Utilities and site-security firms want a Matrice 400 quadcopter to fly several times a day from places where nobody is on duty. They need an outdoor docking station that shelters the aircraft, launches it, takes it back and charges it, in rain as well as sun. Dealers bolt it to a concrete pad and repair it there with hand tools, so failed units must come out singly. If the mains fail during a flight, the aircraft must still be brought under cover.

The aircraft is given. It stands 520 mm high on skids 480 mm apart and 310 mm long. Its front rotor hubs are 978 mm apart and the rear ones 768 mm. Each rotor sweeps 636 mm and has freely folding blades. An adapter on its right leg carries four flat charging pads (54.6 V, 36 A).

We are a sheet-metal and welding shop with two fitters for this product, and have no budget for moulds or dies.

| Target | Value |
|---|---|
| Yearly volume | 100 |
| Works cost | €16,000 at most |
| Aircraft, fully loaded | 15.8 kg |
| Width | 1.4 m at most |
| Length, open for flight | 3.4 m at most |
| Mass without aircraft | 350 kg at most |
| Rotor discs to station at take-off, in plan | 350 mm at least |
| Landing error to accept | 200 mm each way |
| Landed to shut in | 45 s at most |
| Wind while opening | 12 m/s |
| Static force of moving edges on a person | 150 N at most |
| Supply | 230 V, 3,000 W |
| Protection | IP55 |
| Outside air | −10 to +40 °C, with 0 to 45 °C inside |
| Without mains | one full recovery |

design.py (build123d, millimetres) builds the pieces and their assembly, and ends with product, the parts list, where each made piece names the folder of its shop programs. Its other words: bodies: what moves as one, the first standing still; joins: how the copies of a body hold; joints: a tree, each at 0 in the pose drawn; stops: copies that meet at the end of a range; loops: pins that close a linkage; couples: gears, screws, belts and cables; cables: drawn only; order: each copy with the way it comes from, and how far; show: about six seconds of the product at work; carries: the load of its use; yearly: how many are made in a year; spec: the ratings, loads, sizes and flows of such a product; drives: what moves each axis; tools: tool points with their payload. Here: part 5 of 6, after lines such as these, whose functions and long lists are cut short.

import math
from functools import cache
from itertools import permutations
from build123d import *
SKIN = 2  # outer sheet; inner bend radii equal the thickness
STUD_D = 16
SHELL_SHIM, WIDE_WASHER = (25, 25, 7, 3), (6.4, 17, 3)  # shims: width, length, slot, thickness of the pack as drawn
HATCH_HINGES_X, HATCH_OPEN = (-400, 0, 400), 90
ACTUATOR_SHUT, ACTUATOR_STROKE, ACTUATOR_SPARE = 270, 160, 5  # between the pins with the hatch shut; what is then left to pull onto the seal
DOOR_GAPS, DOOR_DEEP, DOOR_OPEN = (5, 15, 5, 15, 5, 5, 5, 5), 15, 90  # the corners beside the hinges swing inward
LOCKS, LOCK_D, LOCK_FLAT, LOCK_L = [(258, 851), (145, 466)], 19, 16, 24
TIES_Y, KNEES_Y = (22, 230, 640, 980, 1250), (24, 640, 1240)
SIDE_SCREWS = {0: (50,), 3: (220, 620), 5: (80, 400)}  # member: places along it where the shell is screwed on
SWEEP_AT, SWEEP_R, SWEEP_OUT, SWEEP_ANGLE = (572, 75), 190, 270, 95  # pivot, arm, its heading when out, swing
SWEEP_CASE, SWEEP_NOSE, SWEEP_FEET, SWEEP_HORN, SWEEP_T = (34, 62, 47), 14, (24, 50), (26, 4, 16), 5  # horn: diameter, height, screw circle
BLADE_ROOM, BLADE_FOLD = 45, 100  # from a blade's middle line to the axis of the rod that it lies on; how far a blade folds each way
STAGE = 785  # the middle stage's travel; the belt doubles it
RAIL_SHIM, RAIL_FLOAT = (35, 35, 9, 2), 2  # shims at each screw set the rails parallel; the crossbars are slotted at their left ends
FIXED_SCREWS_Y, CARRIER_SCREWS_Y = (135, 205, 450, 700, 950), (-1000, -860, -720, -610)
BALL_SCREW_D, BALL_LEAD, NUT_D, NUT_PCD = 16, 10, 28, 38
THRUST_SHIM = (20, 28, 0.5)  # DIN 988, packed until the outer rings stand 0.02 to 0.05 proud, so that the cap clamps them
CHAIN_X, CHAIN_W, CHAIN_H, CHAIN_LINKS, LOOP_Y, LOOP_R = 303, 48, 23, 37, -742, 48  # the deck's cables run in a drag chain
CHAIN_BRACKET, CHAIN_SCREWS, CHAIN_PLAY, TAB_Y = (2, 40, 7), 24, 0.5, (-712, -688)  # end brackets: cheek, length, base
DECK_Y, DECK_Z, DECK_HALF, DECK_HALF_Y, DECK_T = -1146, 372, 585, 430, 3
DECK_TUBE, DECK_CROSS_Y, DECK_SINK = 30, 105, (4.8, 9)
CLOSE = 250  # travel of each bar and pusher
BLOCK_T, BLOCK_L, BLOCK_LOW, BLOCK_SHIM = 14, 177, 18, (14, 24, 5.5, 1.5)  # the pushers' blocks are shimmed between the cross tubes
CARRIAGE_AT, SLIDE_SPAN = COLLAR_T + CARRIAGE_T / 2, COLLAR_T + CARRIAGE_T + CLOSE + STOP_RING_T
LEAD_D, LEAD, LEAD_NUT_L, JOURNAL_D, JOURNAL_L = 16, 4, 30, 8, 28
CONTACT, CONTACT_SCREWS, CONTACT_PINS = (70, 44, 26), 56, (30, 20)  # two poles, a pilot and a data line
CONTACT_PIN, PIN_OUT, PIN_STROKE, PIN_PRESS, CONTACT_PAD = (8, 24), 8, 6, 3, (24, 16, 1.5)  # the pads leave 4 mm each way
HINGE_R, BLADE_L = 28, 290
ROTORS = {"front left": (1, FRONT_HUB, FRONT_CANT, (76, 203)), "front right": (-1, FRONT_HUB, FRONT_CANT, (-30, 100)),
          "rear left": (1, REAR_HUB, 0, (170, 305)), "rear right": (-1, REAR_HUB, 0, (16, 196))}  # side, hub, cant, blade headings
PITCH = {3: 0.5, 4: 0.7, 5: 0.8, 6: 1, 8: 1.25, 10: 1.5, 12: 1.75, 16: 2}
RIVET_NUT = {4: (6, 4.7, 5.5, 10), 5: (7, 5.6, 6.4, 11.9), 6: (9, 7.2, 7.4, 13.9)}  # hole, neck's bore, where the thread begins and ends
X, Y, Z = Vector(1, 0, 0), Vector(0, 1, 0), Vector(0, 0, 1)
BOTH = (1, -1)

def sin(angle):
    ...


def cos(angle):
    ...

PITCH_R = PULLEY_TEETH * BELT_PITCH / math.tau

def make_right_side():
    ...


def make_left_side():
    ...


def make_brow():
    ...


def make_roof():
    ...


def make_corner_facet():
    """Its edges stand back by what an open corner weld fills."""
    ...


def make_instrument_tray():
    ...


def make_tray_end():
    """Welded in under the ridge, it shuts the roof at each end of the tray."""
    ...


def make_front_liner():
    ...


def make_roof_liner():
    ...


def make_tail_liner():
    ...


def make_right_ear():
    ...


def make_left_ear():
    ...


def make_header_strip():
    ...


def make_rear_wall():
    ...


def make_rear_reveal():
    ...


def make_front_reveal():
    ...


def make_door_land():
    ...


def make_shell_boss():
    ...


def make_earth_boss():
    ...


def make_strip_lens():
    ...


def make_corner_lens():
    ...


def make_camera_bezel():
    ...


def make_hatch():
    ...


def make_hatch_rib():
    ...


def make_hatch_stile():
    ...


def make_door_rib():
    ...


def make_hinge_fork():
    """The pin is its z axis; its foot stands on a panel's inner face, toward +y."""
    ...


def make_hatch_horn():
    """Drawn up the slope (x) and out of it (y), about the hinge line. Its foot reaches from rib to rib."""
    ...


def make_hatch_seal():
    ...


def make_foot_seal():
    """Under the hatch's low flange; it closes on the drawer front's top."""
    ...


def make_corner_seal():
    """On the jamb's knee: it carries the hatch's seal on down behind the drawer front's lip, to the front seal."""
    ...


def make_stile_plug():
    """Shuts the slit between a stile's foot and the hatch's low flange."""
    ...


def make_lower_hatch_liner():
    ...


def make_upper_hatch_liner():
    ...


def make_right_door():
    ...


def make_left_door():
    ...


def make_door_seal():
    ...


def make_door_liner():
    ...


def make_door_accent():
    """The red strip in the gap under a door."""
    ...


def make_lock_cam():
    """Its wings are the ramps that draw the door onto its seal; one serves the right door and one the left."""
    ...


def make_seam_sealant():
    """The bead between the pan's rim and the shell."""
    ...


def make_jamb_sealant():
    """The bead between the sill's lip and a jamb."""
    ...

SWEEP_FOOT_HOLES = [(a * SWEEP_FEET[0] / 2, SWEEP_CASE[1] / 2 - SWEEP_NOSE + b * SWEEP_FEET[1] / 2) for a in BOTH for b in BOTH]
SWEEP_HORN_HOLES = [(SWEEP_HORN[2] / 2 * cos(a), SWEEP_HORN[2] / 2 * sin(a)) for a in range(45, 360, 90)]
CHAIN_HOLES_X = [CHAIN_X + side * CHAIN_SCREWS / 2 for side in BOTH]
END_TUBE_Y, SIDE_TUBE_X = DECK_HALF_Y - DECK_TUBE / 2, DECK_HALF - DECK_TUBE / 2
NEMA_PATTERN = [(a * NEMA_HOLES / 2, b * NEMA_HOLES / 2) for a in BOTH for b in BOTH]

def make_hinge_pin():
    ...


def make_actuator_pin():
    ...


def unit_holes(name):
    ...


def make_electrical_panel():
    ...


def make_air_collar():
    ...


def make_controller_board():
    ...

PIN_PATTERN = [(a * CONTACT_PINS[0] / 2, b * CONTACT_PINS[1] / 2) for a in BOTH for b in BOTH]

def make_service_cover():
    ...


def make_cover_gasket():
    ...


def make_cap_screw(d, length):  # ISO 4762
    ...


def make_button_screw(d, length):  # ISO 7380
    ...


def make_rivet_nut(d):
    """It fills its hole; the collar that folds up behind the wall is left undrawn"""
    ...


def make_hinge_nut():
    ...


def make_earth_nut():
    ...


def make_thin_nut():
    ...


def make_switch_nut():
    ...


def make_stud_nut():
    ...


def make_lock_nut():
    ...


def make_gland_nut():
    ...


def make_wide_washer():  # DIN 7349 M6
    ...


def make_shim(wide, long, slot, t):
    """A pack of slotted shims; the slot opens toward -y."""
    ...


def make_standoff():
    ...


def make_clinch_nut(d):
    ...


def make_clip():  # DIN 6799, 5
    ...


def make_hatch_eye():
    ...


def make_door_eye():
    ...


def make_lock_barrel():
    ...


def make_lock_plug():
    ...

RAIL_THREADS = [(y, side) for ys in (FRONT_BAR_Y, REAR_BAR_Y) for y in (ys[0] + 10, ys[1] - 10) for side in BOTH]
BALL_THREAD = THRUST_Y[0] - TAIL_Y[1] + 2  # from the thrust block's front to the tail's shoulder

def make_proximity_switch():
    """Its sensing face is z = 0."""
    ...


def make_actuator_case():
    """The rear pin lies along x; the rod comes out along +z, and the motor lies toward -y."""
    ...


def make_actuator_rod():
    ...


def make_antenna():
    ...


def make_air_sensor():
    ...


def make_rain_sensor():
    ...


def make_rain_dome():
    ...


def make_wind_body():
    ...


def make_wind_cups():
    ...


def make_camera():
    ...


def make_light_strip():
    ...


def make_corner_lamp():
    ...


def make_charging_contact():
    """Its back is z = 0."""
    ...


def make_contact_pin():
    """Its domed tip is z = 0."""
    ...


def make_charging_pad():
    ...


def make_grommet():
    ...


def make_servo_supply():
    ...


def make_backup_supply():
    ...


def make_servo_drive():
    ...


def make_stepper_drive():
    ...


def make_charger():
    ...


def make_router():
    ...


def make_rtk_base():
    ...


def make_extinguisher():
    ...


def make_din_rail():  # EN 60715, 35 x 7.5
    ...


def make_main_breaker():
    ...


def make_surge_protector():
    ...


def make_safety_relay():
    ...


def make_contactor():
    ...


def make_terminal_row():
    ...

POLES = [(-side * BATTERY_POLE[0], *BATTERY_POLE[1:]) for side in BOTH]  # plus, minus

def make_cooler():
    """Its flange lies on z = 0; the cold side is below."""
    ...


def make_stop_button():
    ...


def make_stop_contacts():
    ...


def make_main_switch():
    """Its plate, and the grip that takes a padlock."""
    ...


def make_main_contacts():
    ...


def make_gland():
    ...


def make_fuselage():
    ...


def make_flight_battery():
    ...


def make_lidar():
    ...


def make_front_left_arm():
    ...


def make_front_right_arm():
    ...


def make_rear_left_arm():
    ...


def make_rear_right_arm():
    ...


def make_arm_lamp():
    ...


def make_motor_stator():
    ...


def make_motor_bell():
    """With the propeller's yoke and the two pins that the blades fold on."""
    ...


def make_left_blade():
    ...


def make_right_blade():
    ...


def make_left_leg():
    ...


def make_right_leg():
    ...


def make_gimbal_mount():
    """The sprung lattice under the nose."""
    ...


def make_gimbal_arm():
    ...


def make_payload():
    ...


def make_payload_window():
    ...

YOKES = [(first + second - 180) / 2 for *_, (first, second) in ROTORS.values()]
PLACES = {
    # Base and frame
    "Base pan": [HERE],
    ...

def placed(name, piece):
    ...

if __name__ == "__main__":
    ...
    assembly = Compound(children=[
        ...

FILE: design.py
        *placed("Charging contact", make_charging_contact()),  # Charging contact
        *placed("Contact pin", make_contact_pin()),  # Contact pin
        *placed("Contact screw", make_cap_screw(4, 12)),  # Contact screw
        *placed("Electrical panel", make_electrical_panel()),  # Electrical panel
        *placed("Air collar", make_air_collar()),  # Air collar
        *placed("Grommet", make_grommet()),  # Grommet
        *placed("Panel nut", make_clinch_nut(4)),  # Panel nut
        *placed("Earth stud", make_cap_screw(5, 12)),  # Earth stud
        *placed("Earth nut", make_earth_nut()),  # Earth nut
        *placed("Panel rivet nut", make_rivet_nut(5)),  # Panel rivet nut
        *placed("Panel screw", make_button_screw(5, 16)),  # Panel screw
        *placed("Earth rivet nut", make_rivet_nut(5)),  # Earth rivet nut
        *placed("Frame earth screw", make_cap_screw(5, 12)),  # Frame earth screw
        *placed("Servo supply", make_servo_supply()),  # Servo supply
        *placed("Backup supply", make_backup_supply()),  # Backup supply
        *placed("Servo drive", make_servo_drive()),  # Servo drive
        *placed("Stepper drive", make_stepper_drive()),  # Stepper drive
        *placed("Charger", make_charger()),  # Charger
        *placed("Router", make_router()),  # Router
        *placed("RTK base", make_rtk_base()),  # RTK base
        *placed("Extinguisher", make_extinguisher()),  # Extinguisher
        *placed("Unit screw", make_button_screw(4, 6)),  # Unit screw
        *placed("Ear screw", make_button_screw(4, 8)),  # Ear screw
        *placed("DIN rail", make_din_rail()),  # DIN rail
        *placed("DIN screw", make_button_screw(4, 6)),  # DIN screw
        *placed("Main breaker", make_main_breaker()),  # Main breaker
        *placed("Surge protector", make_surge_protector()),  # Surge protector
        *placed("Safety relay", make_safety_relay()),  # Safety relay
        *placed("Contactor", make_contactor()),  # Contactor
        *placed("Terminal row", make_terminal_row()),  # Terminal row
        *placed("Controller board", make_controller_board()),  # Controller board
        *placed("Standoff", make_standoff()),  # Standoff
        *placed("Board screw", make_cap_screw(3, 6)),  # Board screw
        *placed("Right side", make_right_side()),  # Right side
        *placed("Left side", make_left_side()),  # Left side
        *placed("Roof", make_roof()),  # Roof
        *placed("Brow", make_brow()),  # Brow
        *placed("Corner facet", make_corner_facet()),  # Corner facet
        *placed("Header strip", make_header_strip()),  # Header strip
        *placed("Instrument tray", make_instrument_tray()),  # Instrument tray
        *placed("Tray end", make_tray_end()),  # Tray end
        *placed("Rear wall", make_rear_wall()),  # Rear wall
        *placed("Front reveal", make_front_reveal()),  # Front reveal
        *placed("Rear reveal", make_rear_reveal()),  # Rear reveal
        *placed("Door land", make_door_land()),  # Door land
        *placed("Shell boss", make_shell_boss()),  # Shell boss
        *placed("Shell shim", make_shim(*SHELL_SHIM)),  # Shell shim
        *placed("Wide washer", make_wide_washer()),  # Wide washer
        *placed("Shell screw", make_cap_screw(6, 35)),  # Shell screw
        *placed("Earth boss", make_earth_boss()),  # Earth boss
        *placed("Earth screw", make_cap_screw(6, 12)),  # Earth screw
        *placed("Seam sealant", make_seam_sealant()),  # Seam sealant
        *placed("Jamb sealant", make_jamb_sealant()),  # Jamb sealant
        *placed("Front liner", make_front_liner()),  # Front liner
        *placed("Roof liner", make_roof_liner()),  # Roof liner
        *placed("Tail liner", make_tail_liner()),  # Tail liner
        *placed("Right ear", make_right_ear()),  # Right ear
        *placed("Left ear", make_left_ear()),  # Left ear
        *placed("Strip lens", make_strip_lens()),  # Strip lens
        *placed("Light strip", make_light_strip()),  # Light strip
        *placed("Corner lens", make_corner_lens()),  # Corner lens
        *placed("Corner lamp", make_corner_lamp()),  # Corner lamp
        *placed("Camera bezel", make_camera_bezel()),  # Camera bezel
        *placed("Bezel screw", make_button_screw(4, 8)),  # Bezel screw
        *placed("Camera", make_camera()),  # Camera
        *placed("Antenna", make_antenna()),  # Antenna
        *placed("GNSS antenna", make_antenna()),  # GNSS antenna
        *placed("Air sensor", make_air_sensor()),  # Air sensor
        *placed("Rain sensor", make_rain_sensor()),  # Rain sensor
        *placed("Rain dome", make_rain_dome()),  # Rain dome
        *placed("Wind body", make_wind_body()),  # Wind body
        *placed("Wind cups", make_wind_cups()),  # Wind cups
        *placed("Stud nut", make_stud_nut()),  # Stud nut
        *placed("Stop button", make_stop_button()),  # Stop button
        *placed("Stop contacts", make_stop_contacts()),  # Stop contacts
        *placed("Main switch", make_main_switch()),  # Main switch
        *placed("Main contacts", make_main_contacts()),  # Main contacts
        *placed("Wall nut", make_clinch_nut(5)),  # Wall nut
        *placed("Cooler", make_cooler()),  # Cooler
        *placed("Cover gasket", make_cover_gasket()),  # Cover gasket
        *placed("Service cover", make_service_cover()),  # Service cover
        *placed("Wall screw", make_button_screw(5, 10)),  # Wall screw
        *placed("Gland", make_gland()),  # Gland
        *placed("Gland nut", make_gland_nut()),  # Gland nut
        *placed("Hatch", make_hatch()),  # Hatch
        *placed("Hatch rib", make_hatch_rib()),  # Hatch rib
        *placed("Hatch stile", make_hatch_stile()),  # Hatch stile
        *placed("Hatch horn", make_hatch_horn()),  # Hatch horn
        *placed("Hatch seal", make_hatch_seal()),  # Hatch seal
        *placed("Foot seal", make_foot_seal()),  # Foot seal
        *placed("Corner seal", make_corner_seal()),  # Corner seal
        *placed("Stile plug", make_stile_plug()),  # Stile plug
        *placed("Lower hatch liner", make_lower_hatch_liner()),  # Lower hatch liner
        *placed("Upper hatch liner", make_upper_hatch_liner()),  # Upper hatch liner
        *placed("Hinge fork", make_hinge_fork()),  # Hinge fork
        *placed("Hatch eye", make_hatch_eye()),  # Hatch eye
        *placed("Door eye", make_door_eye()),  # Door eye
        *placed("Thin nut", make_thin_nut()),  # Thin nut
        *placed("Hinge nut", make_hinge_nut()),  # Hinge nut
        *placed("Hinge pin", make_hinge_pin()),  # Hinge pin
        *placed("Actuator pin", make_actuator_pin()),  # Actuator pin
        *placed("Clip", make_clip()),  # Clip
        *placed("Actuator case", make_actuator_case()),  # Actuator case
        *placed("Actuator rod", make_actuator_rod()),  # Actuator rod
        *placed("Right door", make_right_door()),  # Right door
        *placed("Left door", make_left_door()),  # Left door
        *placed("Door rib", make_door_rib()),  # Door rib
        *placed("Door liner", make_door_liner()),  # Door liner
        *placed("Stay rivet nut", make_rivet_nut(5)),  # Stay rivet nut
        *placed("Stay screw", make_cap_screw(5, 12)),  # Stay screw
        *placed("Door seal", make_door_seal()),  # Door seal
        *placed("Door accent", make_door_accent()),  # Door accent
        *placed("Lock barrel", make_lock_barrel()),  # Lock barrel
        *placed("Lock plug", make_lock_plug()),  # Lock plug
        *placed("Lock nut", make_lock_nut()),  # Lock nut
        *placed("Lock cam", make_lock_cam()),  # Lock cam
        *placed("Cam screw", make_button_screw(5, 8)),  # Cam screw
        *placed("Door switch", make_proximity_switch()),  # Door switch
        *placed("Switch nut", make_switch_nut()),  # Switch nut
        *placed("Fuselage", make_fuselage()),  # Fuselage
        *placed("Flight battery", make_flight_battery()),  # Flight battery
        *placed("Lidar", make_lidar()),  # Lidar
        *placed("Front left arm", make_front_left_arm()),  # Front left arm
        *placed("Front right arm", make_front_right_arm()),  # Front right arm
        *placed("Rear left arm", make_rear_left_arm()),  # Rear left arm
        *placed("Rear right arm", make_rear_right_arm()),  # Rear right arm
        *placed("Arm lamp", make_arm_lamp()),  # Arm lamp
        *placed("Motor stator", make_motor_stator()),  # Motor stator
        *placed("Motor bell", make_motor_bell()),  # Motor bell
        *placed("Left blade", make_left_blade()),  # Left blade
        *placed("Right blade", make_right_blade()),  # Right blade
        *placed("Left leg", make_left_leg()),  # Left leg
        *placed("Right leg", make_right_leg()),  # Right leg
        *placed("Charging pad", make_charging_pad()),  # Charging pad
        *placed("Gimbal mount", make_gimbal_mount()),  # Gimbal mount
        *placed("Gimbal arm", make_gimbal_arm()),  # Gimbal arm
        *placed("Payload", make_payload()),  # Payload
        *placed("Payload window", make_payload_window()),  # Payload window
    ])


# ================================================================ What each piece is
STEEL, STAINLESS, SHEET, BILLET, PROFILE = "mild steel S235", "stainless steel 316", "aluminium 5052-H32", "aluminium 6061-T6", "aluminium 6063-T6"
WHITE, GREY, FOOT_GREY, BLACK, CYAN = "#e4e2dd paint", "#85897c paint", "#bfc2b8 paint", "black paint", "#12b4ff plastic"
ZINC, FLAKE, ANODISED, LINING = "zinc steel", "zinc flake steel", "aluminium", "dark grey foam"
RAIL = "three-member telescopic ball rail 80 x 50, over-extending, stroke 1570, 330 overlap, 1.5 kN at the middle of its last member"
BALL_SCREW = "ball screw and nut 16 x 10, thread 864 long, 10.8 kN"
THRUST_BEARING = "angular contact ball bearing 7001, 12 x 28 x 8, 5.4 kN, one of a preloaded pair"
DRAG_CHAIN = "drag chain 48 x 23, radius 48, 37 links, self-supporting to 1 m, with its end brackets"
RIGHT_SCREW, LEFT_SCREW = (f"lead screw Tr16 x 4 {hand} hand with polymer flange nut, ends turned" for hand in ("right", "left"))
SERVO = "servo motor 48 V 400 W, 1.27 N m, 3000 rpm, 60 mm flange, with brake and absolute encoder"
STEPPER_MOTOR = "closed-loop stepper motor NEMA 23, 57 x 76, 1.9 N m, 4 A, two shaft ends, with encoder"
ACTUATOR = "electric linear actuator 24 V, 500 N, 35 mm/s, stroke 160, 265 retracted, with wrap-spring brake, position potentiometer and end switches"
SWEEPER = "geared servo actuator 24 V, 2.8 N m, 8.5 N m peak, RS-485, absolute encoder, current limit, IP66"
IDLER = "toothed idler pulley AT5, 25 teeth, for a 16 mm belt, on two ball bearings"
SPRUNG_CONTACT = "sprung charging contact 60 V 40 A, four domed pins, stroke 6, 10 N each"
LOCK = "quarter-turn lock 19 x 24, square 8, keyed alike, IP65"
RAIN, WIND = "optical rain sensor 24 V, RS-485, M16 stud with gasket", "cup anemometer 24 V, RS-485, M16 stud with gasket"
STOP = "emergency stop button 22 mm, 40 mm head, twist release, 2 NC, IP65"
ISOLATOR = "main switch 3-pole, 32 A at 230 V and at 24 V DC, lockable, 22 mm mount, IP65"


def made(material, finish):
    return {"material": material, "finish": finish}


def standard(name, finish=None):
    return {"bought": name} | ({"finish": finish} if finish else {})


def bought(name, material, finish, grams, threads=None):
    return {"bought": name, "material": material, "finish": finish, "grams": grams} | ({"threads": threads} if threads else {})


def aircraft(grams, finish="#2c2d2f plastic"):
    return bought("Matrice 400 quadcopter with brushless motors, folding propellers, battery, charging adapter and lidar payload", "PA6-GF30", finish, grams) | {"prop": True}


def male(d, start, end, pitch=None):
    return {"male": True, "d": d, "pitch": pitch or PITCH[d], "from": start, "to": end}


def female(d, start, end, pitch=None):
    return male(d, start, end, pitch) | {"male": False}


def rivet_nut(d):
    _, _, start, end = RIVET_NUT[d]
    return bought(f"blind rivet nut M{d}, reduced head, sheet 0.5-3, steel", "zinc steel", "zinc steel", {4: 1.1, 5: 1.6, 6: 3.4}[d], [female(d, (0, 0, -start), (0, 0, -end))])


def seal(size, grams, finish="black foam"):
    """Hollow, and squeezed by 60 N a metre. It is drawn solid"""
    return bought(f"self-adhesive EPDM sponge profile {size}", "foam", finish, grams)


def shims(size, grams):
    """Packed to the gap that the weldments leave."""
    return bought("slotted shims {:g} x {:g}, slot {:g}, pack of {:g}".format(*size), "stainless steel 304", "bright steel", grams)


def unit_threads(name, deep=8):
    return [female(4, (x, 0, 0), (x, 0, deep)) for x in unit_holes(name)]


STUD = [male(STUD_D, (0, 0, 0), (0, 0, -14))]
PROXIMITY = bought("inductive proximity switch M8 x 1, 45 long, 24 V, PNP, 3 mm on all metals", "brass", "nickel", 14, [male(8, (0, 0, 0), (0, 0, -45), 1)])
PIECES = {
    # Base and frame
    "Base pan": made(STEEL, WHITE),
    "Drain plug": bought("duckbill drain plug for a 12 mm hole", "rubber EPDM", "black rubber", 1),
    "Sill": made(STEEL, WHITE),
    "Sill lip": made(STEEL, WHITE),
    "Runner": made(STEEL, WHITE),
    "Base tie": made(STEEL, WHITE),
    "Knee plate": made(STEEL, WHITE),
    "Side sill": made(STEEL, WHITE),
    "Front post": made(STEEL, WHITE),
    "Sloping post": made(STEEL, WHITE),
    "Front rafter": made(STEEL, WHITE),
    "Long rafter": made(STEEL, WHITE),
    "Rear rafter": made(STEEL, WHITE),
    "Rear post": made(STEEL, WHITE),
    "Header tube": made(STEEL, WHITE),
    "Actuator beam": made(STEEL, WHITE),
    "Shoulder beam": made(STEEL, WHITE),
    "Panel beam": made(STEEL, WHITE),
    "Boom post": made(STEEL, WHITE),
    "Contact boom": made(STEEL, WHITE),
    "Boom plate": made(STEEL, WHITE),
    "Actuator lug": made(STEEL, WHITE),
    "Guide rod": made(STEEL, WHITE),
    "Rod pad": made("foam", "dark grey foam"),
    "Sweeper shelf": made(STEEL, WHITE),
    "Sweeper case": bought(SWEEPER, "aluminium", "black paint", 165, [female(3, (x, y, 0), (x, y, 8)) for x, y in SWEEP_FOOT_HOLES]),
    "Sweeper horn": bought(SWEEPER, "steel", "bright steel", 30, [female(3, (x, y, 0), (x, y, 0.2 - SWEEP_HORN[1])) for x, y in SWEEP_HORN_HOLES]),
    "Sweeper arm": made(SHEET, WHITE),
    "Sweeper finger": made(PROFILE, WHITE),
    "Shelf screw": standard("ISO4762 M3x10"),
    "Horn screw": standard("ISO4762 M3x8"),
    "Rail beam": made(STEEL, WHITE),
    "Beam plug": made(STEEL, WHITE),
    "Beam sleeve": made(STEEL, WHITE),
    "Post sleeve": made(STEEL, WHITE),
    "Header sleeve": made(STEEL, WHITE),
    "Beam cap": made(STEEL, ZINC),
    "Cap screw": standard("ISO7380 M4x8"),
    "Gusset cheek": made(STEEL, WHITE),
    "Gusset cover": made(STEEL, WHITE),
    "Post pad": bought("self-adhesive rubber buffer 30 x 16 x 3", "rubber EPDM", "black rubber", 1.6),
    # Feet
    "Front right foot": made(STEEL, FOOT_GREY),
    "Front left foot": made(STEEL, FOOT_GREY),
    "Front foot face": made(STEEL, FOOT_GREY),
    "Front foot pocket": made(STEEL, FOOT_GREY),
    "Front foot plate": made(STEEL, FOOT_GREY),
    "Front foot pad": made("rubber EPDM", "dark grey rubber"),
    "Rear right foot": made(STEEL, FOOT_GREY),
    "Rear left foot": made(STEEL, FOOT_GREY),
    "Rear foot face": made(STEEL, FOOT_GREY),
    "Rear foot pocket": made(STEEL, FOOT_GREY),
    "Rear foot plate": made(STEEL, FOOT_GREY),
    "Rear foot pad": made("rubber EPDM", "dark grey rubber"),
    "Foot washer": standard("ISO7089 M10"),
    "Foot bolt": standard("ISO4762 M10x16"),
    # Floor and drawer drive
    "Floor sheet": made(SHEET, WHITE),
    "Floor rivet nut": rivet_nut(4),
    "Floor screw": standard("ISO7380 M4x12"),
    "Floor nut": standard("CLINCH M4"),
    "Drive bed": made(SHEET, WHITE),
    "Bed rivet nut": rivet_nut(6),
    "Bed screw": standard("ISO7380 M6x20"),
    "Tail block": made(BILLET, ANODISED),
    "Thrust block": made(BILLET, ANODISED),
    "Servo plate": made(BILLET, ANODISED),
    "Pedestal screw": standard("ISO4762 M6x16"),
    "Servo plate screw": standard("ISO4762 M5x16"),
    "Tail inner ring": standard("BEARING 6000"),
    "Tail outer ring": standard("BEARING 6000"),
    "Thrust shim": bought("shim rings DIN 988 {:g} x {:g}, pack of {:g}".format(*THRUST_SHIM), "stainless steel 304", "bright steel", 1.2),
    "Thrust inner ring": bought(THRUST_BEARING, "bearing steel", "bright steel", 7),
    "Thrust outer ring": bought(THRUST_BEARING, "bearing steel", "bright steel", 14),
    "Bearing cap": made(STEEL, ZINC),
    "Bearing cap screw": standard("ISO4762 M5x12"),
    "Ball screw": bought(BALL_SCREW, "bearing steel", "bright steel", 1330, [male(BALL_SCREW_D, (0, 0, 0), (0, 0, BALL_THREAD - 3), BALL_LEAD), male(12, (0, 0, -36), (0, 0, -22), 1)]),
    "Ball nut": bought(BALL_SCREW, "bearing steel", "grey steel", 240, [female(BALL_SCREW_D, (0, 0, -10), (0, 0, 47), BALL_LEAD)]),
    "Bearing nut": bought("bearing lock nut M12 x 1 with locking screw", "steel", "blackened steel", 8, [female(12, (0, 0, 0), (0, 0, 6), 1)]),
    "Bellows coupling": bought("bellows safety coupling, clamp hubs, 10 x 14, lets go at 2 N m", "aluminium", "aluminium", 90),
    "Servo case": bought(SERVO, "aluminium and steel", "black paint", 1745),
    "Servo shaft": bought(SERVO, "steel", "bright steel", 155),
    "Servo screw": standard("ISO4762 M5x20"),
    "Buffer": bought("polyurethane buffer 20 x 25, 90 Shore A, stud M6 x 10", "rubber", "black rubber", 14, [male(6, (0, 0, 0), (0, 0, -10))]),
    "End switch": PROXIMITY,
    "End switch nut": standard("ISO4035 M8x1"),
    "Switch plate": made(STEEL, ZINC),
    "Switch plate screw": standard("ISO4762 M4x10"),
    "Belt anchor": made(BILLET, ANODISED),
    "Belt clamp": bought("toothed clamp plate AT5 for a 16 mm belt, 35 x 41.8 x 8", "aluminium", "aluminium", 28),
    "Anchor screw": standard("ISO4762 M5x55"),
    "Cable bridge": made(STEEL, BLACK),
    "Floor fitting screw": standard("ISO7380 M4x8"),
    # Rails and middle stage
    "Fixed member": bought(RAIL, "steel", "zinc steel", 5100, [female(8, (25, y, 0), (17, y, 0)) for y in FIXED_SCREWS_Y]),
    "Middle member": bought(RAIL, "steel", "zinc steel", 9900, [female(6, (0, y, side * 40), (0, y, side * 28)) for y, side in RAIL_THREADS]),
    "Deck member": bought(RAIL, "steel", "zinc steel", 2500, [female(8, (-25, y, 0), (-17, y, 0)) for y in CARRIER_SCREWS_Y]),
    "Rail screw": standard("ISO4762 M8x60"),
    "Rail shim": shims(RAIL_SHIM, 16),
    "Rear crossbar": made(STEEL, ZINC),
    "Front crossbar": made(STEEL, ZINC),
    "Rear crossbar screw": standard("ISO7380 M6x16"),
    "Front crossbar screw": standard("ISO7380 M6x16", FLAKE),
    "Nut carrier": made(BILLET, ANODISED),
    "Trunnion": standard("ISO2338 10x24"),
    "Drive cheek": made(STEEL, ZINC),
    "Idler cheek": made(STEEL, ZINC),
    "Ball nut screw": standard("ISO4762 M5x20"),
    "Idler block": made(BILLET, ANODISED),
    "Idler washer": standard("ISO7089 M6"),
    "Idler screw": standard("ISO4762 M6x30"),
    "Jack lug": made(STEEL, ZINC),
    "Jack screw": standard("ISO4017 M6x50"),
    "Jack nut": standard("ISO4032 M6"),
    "Idler wheel": bought(IDLER, "aluminium", "aluminium", 62),
    "Idler core": bought(IDLER, "bearing steel", "bright steel", 24),
    "Idler guard": made(STEEL, ZINC),
    "Axle screw": standard("ISO4762 M8x45"),
    "Belt": bought("timing belt AT5, 16 wide, steel cords, 1260 N, open length of 2090", "TPU", "white plastic", 110),
    "Cable trough": made(STEEL, BLACK),
    "Short hanger": made(STEEL, BLACK),
    "Long hanger": made(STEEL, BLACK),
    "Hanger screw": standard("ISO7380 M6x16"),
    "Drag chain": bought(DRAG_CHAIN, "PA6-GF30", "black plastic", 480),
    "Chain bracket": bought(DRAG_CHAIN, "PA6-GF30", "black plastic", 25, [female(4, (x - CHAIN_X, 0, 0), (x - CHAIN_X, 0, -CHAIN_BRACKET[2])) for x in CHAIN_HOLES_X]),
    "Chain screw": standard("ISO7380 M4x8"),
    # Deck
    "Deck front tube": made(STEEL, WHITE),
    "Deck rear tube": made(STEEL, WHITE),
    "Deck cross tube": made(STEEL, WHITE),

    "Deck side tube": made(STEEL, WHITE),
    "Deck tube plug": made(STEEL, WHITE),
    "Block tab": made(STEEL, WHITE),
    "Deck bearer": made(STEEL, WHITE),
    "Cable tab": made(STEEL, WHITE),
    "Bearer screw": standard("ISO4762 M8x16", FLAKE),
    "Deck plate": made(SHEET, "#34363a paint"),
    "Deck rivet nut": rivet_nut(4),
    "Deck screw": standard("ISO10642 M4x16", "blackened steel"),
    "No-step mark": bought("self-adhesive floor film 400 x 36 x 0.5, yellow, printed NO STEP", "PVC", "yellow plastic", 10),
    "Belt bracket": made(STEEL, WHITE),
    "Clamp screw": standard("ISO4762 M5x16"),
    "Drawer front": made(SHEET, WHITE),
    "Front rib": made(PROFILE, WHITE),
    "Front rivet nut": rivet_nut(6),
    "Front screw": standard("ISO4762 M6x16"),
    "Front seal": seal("16 x 18", 110),
    # Centring slides: right and left pusher, front and rear bar
    "Pusher block": made(BILLET, ANODISED),
    "Bar block": made(BILLET, ANODISED),
    "Block shim": shims(BLOCK_SHIM, 3),
    "Pusher block screw": standard("ISO4762 M5x12"),
    "Bar block screw": standard("ISO4762 M5x12"),
    "Slide inner ring": standard("BEARING 608"),
    "Slide outer ring": standard("BEARING 608"),
    "Guide shaft": bought("precision shaft 12 h6 x 343.6, hardened and ground", "stainless steel 420", "bright steel", 300),
    "Slide bush": bought("linear ball bush 12 x 21 x 30, stainless, sealed both ends, 410 N", "stainless steel 420", "bright steel", 42),
    "Right-hand screw": bought(RIGHT_SCREW, "stainless steel 304", "bright steel", 400, [male(LEAD_D, (0, 0, 1), (0, 0, SLIDE_SPAN - 1), LEAD)]),
    "Right-hand nut": bought(RIGHT_SCREW, "acetal (POM)", "#e6dc9c plastic", 24, [female(LEAD_D, (0, 0, -5), (0, 0, LEAD_NUT_L), LEAD)]),
    "Left-hand screw": bought(LEFT_SCREW, "stainless steel 304", "bright steel", 400, [male(LEAD_D, (0, 0, 1), (0, 0, SLIDE_SPAN - 1), LEAD)]),
    "Left-hand nut": bought(LEFT_SCREW, "acetal (POM)", "#e6dc9c plastic", 24, [female(LEAD_D, (0, 0, -5), (0, 0, LEAD_NUT_L), LEAD)]),
    "Lead nut screw": standard("ISO7380 M5x16"),
    "Pusher carriage": made(BILLET, ANODISED),
    "Bar carriage": made(BILLET, ANODISED),
    "Stepper case": bought(STEPPER_MOTOR, "steel", "black paint", 1150, [female(4, (x, y, 0), (x, y, -8)) for x, y in NEMA_PATTERN]),
    "Stepper shaft": bought(STEPPER_MOTOR, "steel", "bright steel", 46),
    "Motor plate": made(STEEL, ZINC),
    "Stepper screw": standard("ISO4762 M4x10"),
    "Motor post": made(STEEL, ZINC),
    "Post screw": standard("ISO4762 M5x45"),
    "Clamp coupling": bought("jaw coupling with clamp hubs 8 x 8, 20 x 25, 5 N m", "aluminium", "aluminium", 18),
    "Link shaft": made(STAINLESS, "bright steel"),
    "Home switch": PROXIMITY,
    "Home switch nut": standard("ISO4035 M8x1"),
    "Pusher": made(SHEET, WHITE),
    "Pusher leg": made(SHEET, WHITE),
    "Pusher leg screw": standard("ISO4762 M5x12"),
    "Stop ring": bought("buffer washer 12 x 24 x 5", "rubber", "black rubber", 2),
    "Stop collar": bought("slit clamp collar 12 x 24 x 9 with its screw", "aluminium", "aluminium", 9),
    "Long bar": made(BILLET, "#18181a paint"),
    "Bar leg": made(STEEL, WHITE),
    "Bar tab": made(STEEL, WHITE),
    "Bar leg screw": standard("ISO4762 M5x12"),
    "Bar screw": standard("ISO4762 M4x10", "blackened steel"),
    # Electrical bay
    "Battery": bought("sealed lead-acid battery 12 V 26 Ah", "ABS", "dark grey plastic", 8200, [female(5, pole, (*pole[:2], pole[2] - 9)) for pole in POLES]),
    "Battery fuse": bought("battery terminal fuse 30 A, 58 V, on an M5 stud, with its cap", "PA6 V0", "red plastic", 25, [male(5, (0, 0, 0), (0, 0, -7))]),
    "Battery strap": made(STEEL, ZINC),
    "Charging contact": bought(SPRUNG_CONTACT, "PBT-GF30 V0", "black plastic", 110, [female(4, (side * CONTACT_SCREWS / 2, 0, 0), (side * CONTACT_SCREWS / 2, 0, 10)) for side in BOTH]),
    "Contact pin": bought(SPRUNG_CONTACT, "copper", "gold", 10),
    "Contact screw": standard("ISO4762 M4x12"),
    "Electrical panel": made(SHEET, ANODISED),
    "Air collar": made("foam", LINING),
    "Grommet": bought("open grommet for a 50 mm hole", "rubber EPDM", "black rubber", 5),
    "Panel nut": standard("CLINCH M4"),
    "Earth stud": standard("ISO4762 M5x12"),
    "Earth nut": standard("ISO4032 M5"),
    "Panel rivet nut": rivet_nut(5),
    "Panel screw": standard("ISO7380 M5x16"),
    "Earth rivet nut": rivet_nut(5),
    "Frame earth screw": standard("ISO4762 M5x12"),
    "Servo supply": bought("enclosed DC converter 24 V to 48 V, 500 W, 10.5 A", "aluminium", "aluminium", 1300, unit_threads("servo supply")),
    "Backup supply": bought("UPS power supply 230 V to 24 V, 480 W, 20 A, with battery charger and cut-off, IP67, with plugs", "aluminium", "aluminium", 2000),
    "Servo drive": bought("servo drive 48 V, 12 A, 36 A peak, RS-485, with brake output", "aluminium", "black paint", 450, unit_threads("servo drive")),
    "Stepper drive": bought("closed-loop stepper drive 24 V, 5 A, RS-485", "aluminium", "black paint", 280, unit_threads("bar drive")),
    "Charger": bought("charger 230 V, 2000 W, 54.6 V, 36 A, with pilot line, RS-485 and output fuse, IP67, with plugs", "aluminium", "aluminium", 3000),
    "Router": bought("5G router with Ethernet switch, 24 V 12 W, two passive PoE ports of 1 A, IP67", "aluminium", "dark grey paint", 520),
    "RTK base": bought("RTK base and aircraft link, 24 V 15 W by passive PoE, IP67", "aluminium", "dark grey paint", 430),
    "Extinguisher": bought("dry-powder extinguishing ball 1.3 kg on its bracket", "PVC", "red plastic", 1500, unit_threads("extinguisher", 4)),
    "Unit screw": standard("ISO7380 M4x6"),
    "Ear screw": standard("ISO7380 M4x8"),
    "DIN rail": bought("DIN rail 35 x 7.5 x 300", "steel", "zinc steel", 100),
    "DIN screw": standard("ISO7380 M4x6"),
    "Main breaker": bought("RCBO 2-pole 230 V 16 A 30 mA, DIN rail", "PA6 V0", "light grey plastic", 220),
    "Surge protector": bought("surge and voltage protector 230 V, type 2, DIN rail", "PA6 V0", "light grey plastic", 230),
    "Safety relay": bought("two-channel safety relay 24 V, DIN rail", "PA6 V0", "yellow plastic", 180),
    "Contactor": bought("DC contactor 2-pole 60 V 50 A, coil 24 V, DIN rail", "PA6 V0", "dark grey plastic", 380),
    "Terminal row": bought("fuse and earth terminals 6 mm2, row of 8, DIN rail", "PA6 V0", "grey plastic", 160),
    "Controller board": made("FR4", "green"),
    "Standoff": standard("STANDOFF M3x8"),
    "Board screw": standard("ISO4762 M3x6"),
    # Shell
    "Right side": made(SHEET, WHITE),
    "Left side": made(SHEET, WHITE),
    "Roof": made(SHEET, WHITE),
    "Brow": made(SHEET, WHITE),
    "Corner facet": made(SHEET, WHITE),
    "Header strip": made(SHEET, WHITE),
    "Instrument tray": made(SHEET, WHITE),
    "Tray end": made(SHEET, WHITE),
    "Rear wall": made(SHEET, WHITE),
    "Front reveal": made(SHEET, WHITE),
    "Rear reveal": made(SHEET, WHITE),
    "Door land": made(SHEET, WHITE),
    "Shell boss": made(BILLET, WHITE),
    "Shell shim": shims(SHELL_SHIM, 12),
    "Wide washer": bought("heavy washer DIN7349 M6, 17 x 3", "zinc steel", "zinc steel", 4.6),
    "Shell screw": standard("ISO4762 M6x35"),
    "Earth boss": made(BILLET, WHITE),
    "Earth screw": standard("ISO4762 M6x12"),
    "Seam sealant": bought("polyurethane sealant, white", "rubber", "#e4e2dd rubber", 40),
    "Jamb sealant": bought("polyurethane sealant, white", "rubber", "#e4e2dd rubber", 1.3),
    "Front liner": made("foam", LINING),
    "Roof liner": made("foam", LINING),
    "Tail liner": made("foam", LINING),
    "Right ear": made("ASA", "#e4e2dd plastic"),
    "Left ear": made("ASA", "#e4e2dd plastic"),
    "Strip lens": made("acrylic", CYAN),
    "Light strip": bought("LED light bar 24 V 5 W, cyan, self-adhesive", "aluminium", "white plastic", 45),
    "Corner lens": made("acrylic", CYAN),
    "Corner lamp": bought("LED module 24 V 0.5 W, cyan, self-adhesive", "PC", "white plastic", 4),
    "Camera bezel": made(BILLET, "#18181a paint"),
    "Bezel screw": standard("ISO7380 M4x8"),
    "Camera": bought("network camera 12 to 24 V 3 W by passive PoE, 20 mm barrel, IP67", "aluminium", "#14172c plastic", 40),
    "Antenna": bought("5G and link antenna with two leads, on an M16 stud with gasket, IP67", "ASA", "black plastic", 130, STUD),
    "GNSS antenna": bought("multi-band helical GNSS antenna for RTK, on an M16 stud with gasket, IP67", "ASA", "black plastic", 130, STUD),
    "Air sensor": bought("air temperature and humidity sensor 24 V, RS-485, M16 stud with gasket", "ASA", "black plastic", 30, STUD),
    "Rain sensor": bought(RAIN, "ASA", "black plastic", 380, STUD),
    "Rain dome": bought(RAIN, "PC", "#b4b4a8 plastic", 60),
    "Wind body": bought(WIND, "PC", "black plastic", 170, STUD),
    "Wind cups": bought(WIND, "PC", "black plastic", 40),
    "Stud nut": standard("ISO4035 M16"),
    "Stop button": bought(STOP, "PA6 V0", "red plastic", 35),
    "Stop contacts": bought(STOP, "PA6 V0", "black plastic", 40),
    "Main switch": bought(ISOLATOR, "PA6 V0", "red plastic", 60),
    "Main contacts": bought(ISOLATOR, "PA6 V0", "grey plastic", 190),
    "Wall nut": standard("CLINCH M5"),
    "Cooler": bought("cabinet air conditioner 230 V, 600 W cooling, 500 W heater with thermostat and thermal fuse, gasketed flange", "steel", "light grey paint", 15500),
    "Cover gasket": made("foam", "black foam"),
    "Service cover": made(SHEET, GREY),
    "Wall screw": standard("ISO7380 M5x10", FLAKE),
    "Gland": bought("cable gland M20 x 1.5, IP68", "PA6", "black plastic", 12, [male(20, (0, 0, 0), (0, 0, -10), 1.5)]),
    "Gland nut": bought("gland lock nut M20 x 1.5", "PA6", "black plastic", 2, [female(20, (0, 0, 0), (0, 0, 5), 1.5)]),
    # Hatch and doors
    "Hatch": made(SHEET, WHITE),
    "Hatch rib": made(PROFILE, WHITE),
    "Hatch stile": made(PROFILE, WHITE),
    "Hatch horn": made(SHEET, WHITE),
    "Hatch seal": seal("14 x 9", 70),
    "Foot seal": seal("14 x 15", 58, "white foam"),
    "Corner seal": made("foam", "white foam"),
    "Stile plug": seal("10 x 4", 0.2),
    "Lower hatch liner": made("foam", LINING),
    "Upper hatch liner": made("foam", LINING),
    "Hinge fork": made(BILLET, WHITE),
    "Hatch eye": bought("eye bolt M6 x 70, stainless, eye lined with polymer", "stainless steel 316", "bright steel", 20, [male(6, (0, 0, -7), (0, 0, -70))]),
    "Door eye": bought("eye bolt M6 x 25, stainless, eye lined with polymer", "stainless steel 316", "bright steel", 10, [male(6, (0, 0, -7), (0, 0, -25))]),
    "Thin nut": standard("ISO4035 M6"),
    "Hinge nut": standard("ISO4032 M6"),
    "Hinge pin": made(STAINLESS, "bright steel"),
    "Actuator pin": made(STAINLESS, "bright steel"),
    "Clip": standard("DIN6799 5", "stainless steel"),
    "Actuator case": bought(ACTUATOR, "aluminium and zinc", "aluminium", 900),
    "Actuator rod": bought(ACTUATOR, "stainless steel", "chrome", 200),
    "Right door": made(SHEET, GREY),
    "Left door": made(SHEET, GREY),
    "Door rib": made(PROFILE, GREY),
    "Door liner": made("foam", LINING),
    "Stay rivet nut": rivet_nut(5),
    "Stay screw": standard("ISO4762 M5x12"),
    "Door seal": seal("15 x 26", 260),
    "Door accent": made("acrylic", "#7a1418 plastic"),
    "Lock barrel": bought(LOCK, "zinc", "chrome", 30, [male(LOCK_D, (0, 0, 0), (0, 0, 1 - LOCK_L), 1)]),
    "Lock plug": bought(LOCK, "zinc", "chrome", 20, [female(5, (0, 0, -LOCK_L - SKIN), (0, 0, 8 - LOCK_L))]),
    "Lock nut": bought("lock nut M19 x 1", "steel", "zinc steel", 3, [female(LOCK_D, (0, 0, 0), (0, 0, 3), 1)]),
    "Lock cam": made(STEEL, ZINC),
    "Cam screw": standard("ISO7380 M5x8"),
    "Door switch": PROXIMITY,
    "Switch nut": standard("ISO4035 M8x1"),
    # Aircraft
    "Fuselage": aircraft(2000),
    "Flight battery": aircraft(4700),
    "Lidar": aircraft(260),
    "Front left arm": aircraft(230),
    "Front right arm": aircraft(230),
    "Rear left arm": aircraft(230),
    "Rear right arm": aircraft(230),
    "Arm lamp": aircraft(3, "red plastic"),
    "Motor stator": aircraft(190),
    "Motor bell": aircraft(130),
    "Left blade": aircraft(28),
    "Right blade": aircraft(28),
    "Left leg": aircraft(170),
    "Right leg": aircraft(520),
    "Charging pad": aircraft(5, "gold") | {"material": "copper"},
    "Gimbal mount": aircraft(260),
    "Gimbal arm": aircraft(250),
    "Payload": aircraft(640),
    "Payload window": aircraft(15, "#3c3c78 plastic"),
}
for name, entry in PIECES.items():
    if "bought" not in entry:
        entry["folder"] = name.lower().replace(" ", "_")


def every(*names):
    """All copies of these pieces."""
    return [f"{name}-{k + 1}" for name in names for k in range(len(PLACES[name]))]


def some(name, *numbers):
    return [f"{name}-{k}" for k in numbers]


def share(k, parts, *names):
    """Of each piece's copies, the k-th of so many equal shares."""
    return [copy for name in names for row in [every(name)] for copy in row[k * len(row) // parts:(k + 1) * len(row) // parts]]


def place_of(copy):
    name, _, number = copy.rpartition("-")
    return PLACES[name][int(number) - 1]


def point(copy, *local):
    return tuple((place_of(copy) * Pos(*local)).position)


def axis_of(copy, local=Z):
    return tuple(round(v, 6) for v in Vector(point(copy, *local)) - Vector(point(copy)))


# ================================================================ What moves
HANDS, SLIDE_NAMES = ("right", "left"), ("right pusher", "left pusher", "front bar", "rear bar")
LEAD_SCREWS = ["Right-hand screw-1", "Left-hand screw-1", "Right-hand screw-2", "Left-hand screw-2"]
LEAD_NUTS = [name.replace("screw", "nut") for name in LEAD_SCREWS]
CARRIAGE_COPIES, BLOCKS = every("Pusher carriage", "Bar carriage"), every("Pusher block", "Bar block")
DOORS, HATCH_FORKS, DOOR_FORKS = ["Right door-1", "Left door-1"], some("Hinge fork", 1, 2, 3), [some("Hinge fork", 4, 5), some("Hinge fork", 6, 7)]
BLADE_COPIES = [some("Left blade", 1, 2), some("Right blade", 1, 2), some("Right blade", 3, 4), some("Left blade", 3, 4)]
AIRFRAME = every("Fuselage", "Flight battery", "Lidar", "Front left arm", "Front right arm", "Rear left arm", "Rear right arm", "Arm lamp", "Motor stator", "Left leg", "Right leg",
                 "Charging pad", "Gimbal mount", "Gimbal arm", "Payload", "Payload window")
DECK_FRAME = every("Deck front tube", "Deck rear tube", "Deck cross tube", "Deck side tube", "Deck tube plug", "Block tab", "Deck bearer", "Cable tab", "Belt bracket")
FIXED_SHIMS, DECK_SHIMS = every("Rail shim")[:len(PLACES["Rail screw"])], every("Rail shim")[len(PLACES["Rail screw"]):]
HATCH_LINERS = every("Lower hatch liner", "Upper hatch liner")

BODIES = {
    "cabinet": ["Base pan-1"],
    "hatch": every("Hatch", "Hatch rib", "Hatch stile", "Stile plug", "Hatch horn", "Foot seal") + HATCH_LINERS + HATCH_FORKS + some("Hinge pin", 1, 2, 3) + some("Actuator pin", 3, 4) + some("Clip", 1, 2, 3, 10, 11),
    "middle stage": every("Middle member", "Rear crossbar", "Front crossbar", "Rear crossbar screw", "Front crossbar screw", "Drive cheek", "Idler cheek", "Nut carrier", "Trunnion", "Ball nut", "Ball nut screw",
                          "Idler block", "Idler washer", "Idler screw", "Jack lug", "Jack screw", "Jack nut", "Idler core", "Idler guard", "Axle screw", "Belt",
                          "Cable trough", "Short hanger", "Long hanger", "Hanger screw", "Drag chain"),
    "ball screw": every("Ball screw", "Tail inner ring", "Thrust inner ring", "Bearing nut", "Bellows coupling", "Servo shaft"),
    "front idler": ["Idler wheel-1"], "rear idler": ["Idler wheel-2"],
    "deck": DECK_FRAME + BLOCKS + DECK_SHIMS + some("Belt clamp", 2, 3) + share(1, 2, "Chain bracket", "Chain screw")
    + every("Deck member", "Bearer screw", "Deck plate", "No-step mark", "Deck rivet nut", "Deck screw", "Clamp screw", "Drawer front", "Front rib", "Front rivet nut", "Front screw", "Front seal", "Block shim",
            "Pusher block screw", "Bar block screw", "Slide outer ring", "Guide shaft", "Stepper case", "Motor plate", "Stepper screw", "Motor post", "Post screw", "Home switch", "Home switch nut",
            "Stop ring", "Stop collar"),
    "pusher screws": LEAD_SCREWS[:2] + share(0, 2, "Slide inner ring", "Stepper shaft") + some("Clamp coupling", 1, 2, 5) + ["Link shaft-1"],
    "bar screws": LEAD_SCREWS[2:] + share(1, 2, "Slide inner ring", "Stepper shaft") + some("Clamp coupling", 3, 4),
    "wind cups": ["Wind cups-1"],
    "aircraft": AIRFRAME,
}
for k, name in enumerate(SLIDE_NAMES):
    carried = share(k, 2, "Pusher", "Pusher leg", "Pusher leg screw") if k < 2 else share(k - 2, 2, "Long bar", "Bar leg", "Bar tab", "Bar screw", "Bar leg screw")
    BODIES[name] = [CARRIAGE_COPIES[k], LEAD_NUTS[k], *share(k, 4, "Slide bush", "Lead nut screw"), *carried]
for k, hand in enumerate(HANDS):
    BODIES[f"{hand} actuator"], BODIES[f"{hand} rod"] = share(k, 2, "Actuator case"), share(k, 2, "Actuator rod")
    BODIES[f"{hand} door"] = [DOORS[k], *DOOR_FORKS[k], *share(k, 2, "Door rib", "Door liner", "Stay rivet nut", "Stay screw", "Lock barrel", "Lock nut"),
                              *some("Hinge pin", 4 + 2 * k, 5 + 2 * k), *some("Clip", 4 + 2 * k, 5 + 2 * k), f"Earth boss-{k + 3}", f"Earth screw-{k + 3}"]
    BODIES[f"{hand} sweeper"] = [*share(k, 2, "Sweeper horn", "Sweeper arm", "Horn screw", "Sweeper finger"), f"Rod pad-{k + 3}"]
PIN_NAMES = [f"contact pin {k + 1}" for k in range(len(PIN_PATTERN))]
BODIES |= {name: [copy] for name, copy in zip(PIN_NAMES, every("Contact pin"))}
LOCK_NAMES = [f"{hand} {level} lock" for hand in HANDS for level in ("upper", "lower")]
for k, name in enumerate(LOCK_NAMES):
    BODIES[name] = share(k, 4, "Lock plug", "Lock cam", "Cam screw")
for k, name in enumerate(ROTORS):
    BODIES[f"{name} rotor"] = share(k, 4, "Motor bell")
    BODIES[f"{name} blade 1"], BODIES[f"{name} blade 2"] = ([copy] for copy in BLADE_COPIES[k])


def joint(name, kind, on, copy, moves=None, axis=None, **more):
    """A joint at the origin of a copy, along its z axis unless another is given."""
    return {"name": name, "type": kind, "on": on, "moves": moves or name, "at": point(copy), "axis": tuple(axis) if axis else axis_of(copy)} | more


STRAIGHT = {f"{name} blade {k + 1}": yoke + 180 * k - heading for (name, rotor), yoke in zip(ROTORS.items(), YOKES) for k, heading in enumerate(rotor[3])}


def lying_on(post, pivot, way=-1):
    """The heading of a blade that turns about pivot and lies on a padded rod, clockwise of it (-1) or anticlockwise (1)."""
    reach = post - pivot
    return math.degrees(math.atan2(reach.Y, reach.X) + way * math.asin(BLADE_ROOM / reach.length))


def stowing(drawer, sweep, turns=0):
    """Where the sweepers leave rotors and blades, and the adapter the contact's pins. The rotors are free and the blades fold against light friction. Worked out on the right side, and mirrored."""
    swing = SWEEP_OUT - SWEEP_ANGLE + sweep
    finger = Vector(SWEEP_AT) + Vector(cos(swing), sin(swing)) * SWEEP_R
    pose = {"drawer": drawer, "right sweeper": sweep, "left sweeper": sweep, **STRAIGHT} | {name: max(PIN_PRESS - 2 * (STAGE - drawer), 0) for name in PIN_NAMES}
    for (name, (side, (x, y, _), *_)), yoke in zip(ROTORS.items(), YOKES):
        hub, out = Vector(x, DECK_Y + y + 2 * drawer), Vector(SWEEP_AT) - Y * SWEEP_R
        if y > 0:  # a rear rotor stays as it was when its tip slipped off the finger
            heading = lying_on(out, Vector(x, min(hub.Y, out.Y + math.sqrt((HINGE_R + BLADE_L) ** 2 - (out.X - x) ** 2))))
        else:
            heading, last = lying_on(finger, hub), lying_on(Vector(point("Guide rod-1")[:2]), hub, 1) - 180
            if drawer == STAGE and heading < last:
                heading = last
                pose[f"{name} blade {1 + (side < 0)}"] += side * (lying_on(finger, hub + Vector(cos(last), sin(last)) * HINGE_R) - last)
        pose[f"{name} rotor"] = side * min(heading, 0) - yoke + 360 * turns * (side if y < 0 else -side)
    return {name: round(value, 1) for name, value in pose.items()}


CLEARED = {name: value for name, value in stowing(STAGE, SWEEP_ANGLE).items() if name not in ("drawer", *PIN_NAMES)}  # the fingers turn the rotors so while the deck comes in
JOINTS = [
    joint("hatch", "hinge", "cabinet", "Hatch eye-2", axis=-X, range=[0, HATCH_OPEN]),
    joint("drawer", "slide", "cabinet", "Fixed member-1", "middle stage", Y, range=[0, STAGE], after={"hatch": HATCH_OPEN, **CLEARED}),
    joint("deck", "slide", "middle stage", "Deck member-1", axis=Y, range=[0, STAGE]),
    joint("ball screw", "hinge", "cabinet", "Ball screw-1"),
    joint("front idler", "hinge", "middle stage", "Idler wheel-1"),
    joint("rear idler", "hinge", "middle stage", "Idler wheel-2"),
    *(joint(name, "slide", "deck", copy, range=[0, CLOSE]) for name, copy in zip(SLIDE_NAMES, CARRIAGE_COPIES)),
    joint("pusher screws", "hinge", "deck", LEAD_SCREWS[0]),
    joint("bar screws", "hinge", "deck", LEAD_SCREWS[2]),
    *(joint(f"{hand} actuator", "hinge", "cabinet", f"Actuator case-{k + 1}", axis=X, range=[-10, 10]) for k, hand in enumerate(HANDS)),
    *(joint(f"{hand} rod", "slide", f"{hand} actuator", f"Actuator rod-{k + 1}", range=[-ACTUATOR_SPARE, ACTUATOR_STROKE - ACTUATOR_SPARE]) for k, hand in enumerate(HANDS)),
    *(joint(f"{hand} door", "hinge", "cabinet", f"Door eye-{2 * k + 1}", axis=Z * BOTH[k], range=[0, DOOR_OPEN], holds_by="hand", after={name: 90 for name in LOCK_NAMES[2 * k:2 * k + 2]}) for k, hand in enumerate(HANDS)),
    *(joint(name, "hinge", f"{HANDS[k // 2]} door", f"Lock plug-{k + 1}", axis=X, range=[0, 90], holds_by=share(k, 4, "Lock plug", "Lock barrel")) for k, name in enumerate(LOCK_NAMES)),
    *(joint(f"{hand} sweeper", "hinge", "cabinet", f"Sweeper horn-{k + 1}", axis=Z * BOTH[k], range=[0, SWEEP_ANGLE], after={"hatch": HATCH_OPEN}) for k, hand in enumerate(HANDS)),
    *(joint(name, "slide", "cabinet", copy, axis=Y, range=[0, PIN_STROKE], holds_by=[copy, "Charging contact-1"]) for name, copy in zip(PIN_NAMES, every("Contact pin"))),
    joint("wind cups", "hinge", "cabinet", "Wind cups-1", holds_by="load"),
    # The aircraft flies off under its own rotors
    joint("flight", "slide", "deck", "Fuselage-1", "aircraft", range=[0, 600], comes_out=True, holds_by="load", after={"right pusher": CLOSE}),
    *(joint(f"{name} rotor", "hinge", "aircraft", f"Motor bell-{k + 1}") for k, name in enumerate(ROTORS)),
    *(joint(f"{name} blade {j + 1}", "hinge", f"{name} rotor", copy, range=[STRAIGHT[f"{name} blade {j + 1}"] + way * BLADE_FOLD for way in (-1, 1)], holds_by=[copy, f"Motor bell-{k + 1}"])
      for k, name in enumerate(ROTORS) for j, copy in enumerate(BLADE_COPIES[k])),
]
COUPLES = [
    {"follows": "ball screw", "drive": "drawer", "ratio": 360 / BALL_LEAD, "between": ["Ball screw-1", "Ball nut-1"], "unit": True},
    # One strand of the belt is clamped to the cabinet and the other to the deck; the belt is drawn as if it stood still on the middle stage
    {"follows": "front idler", "drive": "drawer", "ratio": math.degrees(1 / PITCH_R), "between": ["Idler wheel-1", "Belt anchor-1"], "belt": "Belt-1"},
    {"follows": "rear idler", "drive": "front idler", "between": ["Idler wheel-2", "Idler wheel-1"], "belt": "Belt-1"},
    {"follows": "deck", "drive": "front idler", "ratio": math.radians(PITCH_R), "between": ["Belt clamp-2", "Idler wheel-1"], "belt": "Belt-1"},
]
for k, screws in ((0, "pusher screws"), (2, "bar screws")):
    COUPLES += [{"follows": screws, "drive": SLIDE_NAMES[k], "ratio": -360 / LEAD, "between": [LEAD_SCREWS[k], LEAD_NUTS[k]], "unit": True},
                {"follows": SLIDE_NAMES[k + 1], "drive": screws, "ratio": -LEAD / 360, "between": [LEAD_NUTS[k + 1], LEAD_SCREWS[k + 1]], "unit": True}]
# The controller reads each actuator's current on a shunt and its place on a potentiometer; the servo drive reports its torque and its absolute place.
# In both directions it backs hatch or drawer off at 150 N on the edge, over what the free run takes there; only the last 4 mm onto the seals have the rated force.
# The drawer moves only while both potentiometers read open and both sweepers read out, and the hatch shuts only once the sweepers are home
DRIVES = [
    # Both actuators, in step: 500 N each, or 580 N at the bridges' current limit, on the least lever of 74 mm
    {"joint": "hatch", "by": ["Actuator case-1", "Actuator rod-1"], "rated": 74, "peak": 86, "speed": 20, "brake": True},
    {"joint": "drawer", "by": ["Servo case-1", "Servo shaft-1"], "rated": 700, "peak": 1100, "speed": 100, "brake": True},  # 1.27 N m on a lead of 10, 2 N m at the safety coupling; the deck runs twice as fast
    # The controller limits each stepper to 0.4 A, so that a hand that stops one of a pair gets no more than 150 N
    {"joint": "right pusher", "by": ["Stepper case-1", "Stepper shaft-1"], "rated": 150, "peak": 150, "speed": 50},  # for the pair in all
    {"joint": "front bar", "by": ["Stepper case-2", "Stepper shaft-2"], "rated": 150, "peak": 150, "speed": 50},
    *({"joint": f"{hand} sweeper", "by": share(k, 2, "Sweeper case", "Sweeper horn"), "rated": 2.8, "peak": 8.5, "speed": 60} for k, hand in enumerate(HANDS)),  # 15 N at the finger
    *({"joint": f"{name} rotor", "by": share(k, 4, "Motor stator", "Motor bell"), "rated": 1.5, "peak": 3.5, "speed": 24000} for k, name in enumerate(ROTORS)),  # the aircraft's own
]


# ================================================================ Joins; welds are MIG on steel and TIG on aluminium
# Screws on what moves are set in threadlocker; screws and nuts that pass the shell's wall or lands, in sealant
def joined(kind, firsts, seconds):
    """Joins two rows of copies in turn; each copy of the shorter row serves several of the longer."""
    firsts, seconds = (every(row) if isinstance(row, str) else row for row in (firsts, seconds))
    count = max(len(firsts), len(seconds))
    return [[firsts[k * len(firsts) // count], seconds[k * len(seconds) // count], kind] for k in range(count)]


SIDE_MEMBERS = ["Front post", "Sloping post", "Front rafter", "Long rafter", "Rear rafter", "Rear post"]
SIDES = ["Right side-1", "Left side-1"]
FEET = {end: [f"{end} right foot-1", f"{end} left foot-1"] for end in ("Front", "Rear")}
WELDS = [
    ("Base pan", "Runner"), ("Base pan", "Sill"), ("Sill", "Sill lip"), (["Runner-1"], "Base tie"), (["Runner-2"], "Base tie"), ("Runner", "Knee plate"), ("Knee plate", "Side sill"),
    ("Side sill", "Front post"), ("Side sill", "Rear post"), *zip(SIDE_MEMBERS, SIDE_MEMBERS[1:]), ("Header tube", "Sloping post"), ("Actuator beam", "Long rafter"), ("Shoulder beam", "Rear rafter"),
    ("Actuator beam", "Actuator lug"), ("Long rafter", "Guide rod"), ("Sloping post", "Sweeper shelf"), ("Sweeper arm", "Sweeper finger"),
    ("Panel beam", "Boom post"), ("Boom post", "Contact boom"), ("Contact boom", "Boom plate"), ("Rear crossbar", every("Drive cheek", "Idler cheek")), ("Front crossbar", "Jack lug"),
    ("Rail beam", "Beam sleeve"), ("Header tube", "Header sleeve"), ([f"{SIDE_MEMBERS[k]}-{j}" for j in (1, 2) for k, row in SIDE_SCREWS.items() for _ in row], "Post sleeve"),
    ("Runner", "Gusset cheek"), ("Rail beam", "Gusset cheek"), ("Gusset cover", "Gusset cheek"), ("Rail beam", "Beam plug"), ("Rail beam", "Panel beam"),
    *((FEET[end], f"{end} foot {part}") for end in FEET for part in ("face", "plate")), *((f"{end} foot face", f"{end} foot pocket") for end in FEET),
    ("Deck front tube", "Deck side tube"), ("Deck rear tube", "Deck side tube"), (["Deck cross tube-1"], "Deck side tube"), (["Deck cross tube-2"], "Deck side tube"),
    *((tube_copy, "Deck bearer") for tube_copy in (["Deck front tube-1"], ["Deck rear tube-1"], ["Deck cross tube-1"], ["Deck cross tube-2"])),
    (every("Deck front tube", "Deck rear tube"), "Deck tube plug"), ("Deck cross tube", "Block tab"),
    ("Cable tab", ["Deck bearer-1"]), ("Belt bracket", "Deck rear tube"), ("Cable trough", every("Short hanger", "Long hanger")), ("Drawer front", "Front rib"), ("Pusher", "Pusher leg"), ("Bar leg", "Bar tab"),
    ("Roof", SIDES), ("Roof", "Brow"), ("Roof", "Instrument tray"), ("Roof", "Tray end"), ("Instrument tray", "Tray end"), ("Roof", "Rear wall"), ("Rear wall", SIDES), ("Corner facet", SIDES), ("Brow", "Corner facet"), ("Brow", "Header strip"), ("Header strip", SIDES),
    (SIDES, "Front reveal"), (SIDES, "Rear reveal"), ("Door land", "Front reveal"), ("Door land", "Rear reveal"), (SIDES, "Shell boss"), (["Rear wall-1", "Service cover-1", *DOORS], "Earth boss"),
    ("Hatch", "Hatch rib"), ("Hatch", "Hatch stile"), ("Hatch", "Hatch horn"), (["Hatch rib-2"], "Hatch horn"), (["Hatch rib-3"], "Hatch horn"), (HATCH_FORKS, "Hatch"), (DOORS, "Door rib"), (DOORS, DOOR_FORKS[0] + DOOR_FORKS[1]),
]
GLUED = [
    *((FEET[end], f"{end} foot pad") for end in FEET), (every("Guide rod", "Sweeper finger"), "Rod pad"), ("Drawer front", "Front seal"), ("Instrument tray", "Right ear"), ("Instrument tray", "Left ear"),
    ("Brow", "Strip lens"), ("Strip lens", "Light strip"), ("Corner facet", "Corner lens"), ("Corner lens", "Corner lamp"), ("Brow", "Camera bezel"), ("Camera bezel", "Camera"),
    ("Header strip", "Hatch seal"), ("Hatch", "Foot seal"), ("Base pan", "Seam sealant"), ("Door land", "Door seal"), (SIDES, "Door accent"),
    (SIDES, "Corner seal"), (SIDES, "Jamb sealant"), ("Hatch stile", "Stile plug"), ("Front post", "Post pad"), (CARRIAGE_COPIES, "Slide bush"),  # the bushes in retaining compound
    ("Roof", every("Front liner", "Roof liner", "Tail liner")), ("Hatch", HATCH_LINERS), (DOORS, "Door liner"), ("Electrical panel", "Air collar"), ("Deck plate", "No-step mark"),
]
PRESSED = [
    (some("Floor sheet", 1, 1, 1, 1, 2, 2), "Floor nut"), ("Rear wall", "Wall nut"), ("Electrical panel", every("Standoff", "Panel nut")),
    ("Ball screw", "Tail inner ring"), ("Nut carrier", "Trunnion"),
]
tie_at = lambda holes: [f"Base tie-{TIES_Y.index(y) + 1}" for _, y in holes]
deck_tube_at = lambda x, y: {DECK_CROSS_Y: "Deck cross tube-1", -DECK_CROSS_Y: "Deck cross tube-2", END_TUBE_Y: "Deck rear tube-1", -END_TUBE_Y: "Deck front tube-1"}.get(y, f"Deck side tube-{1 + (x < 0)}")
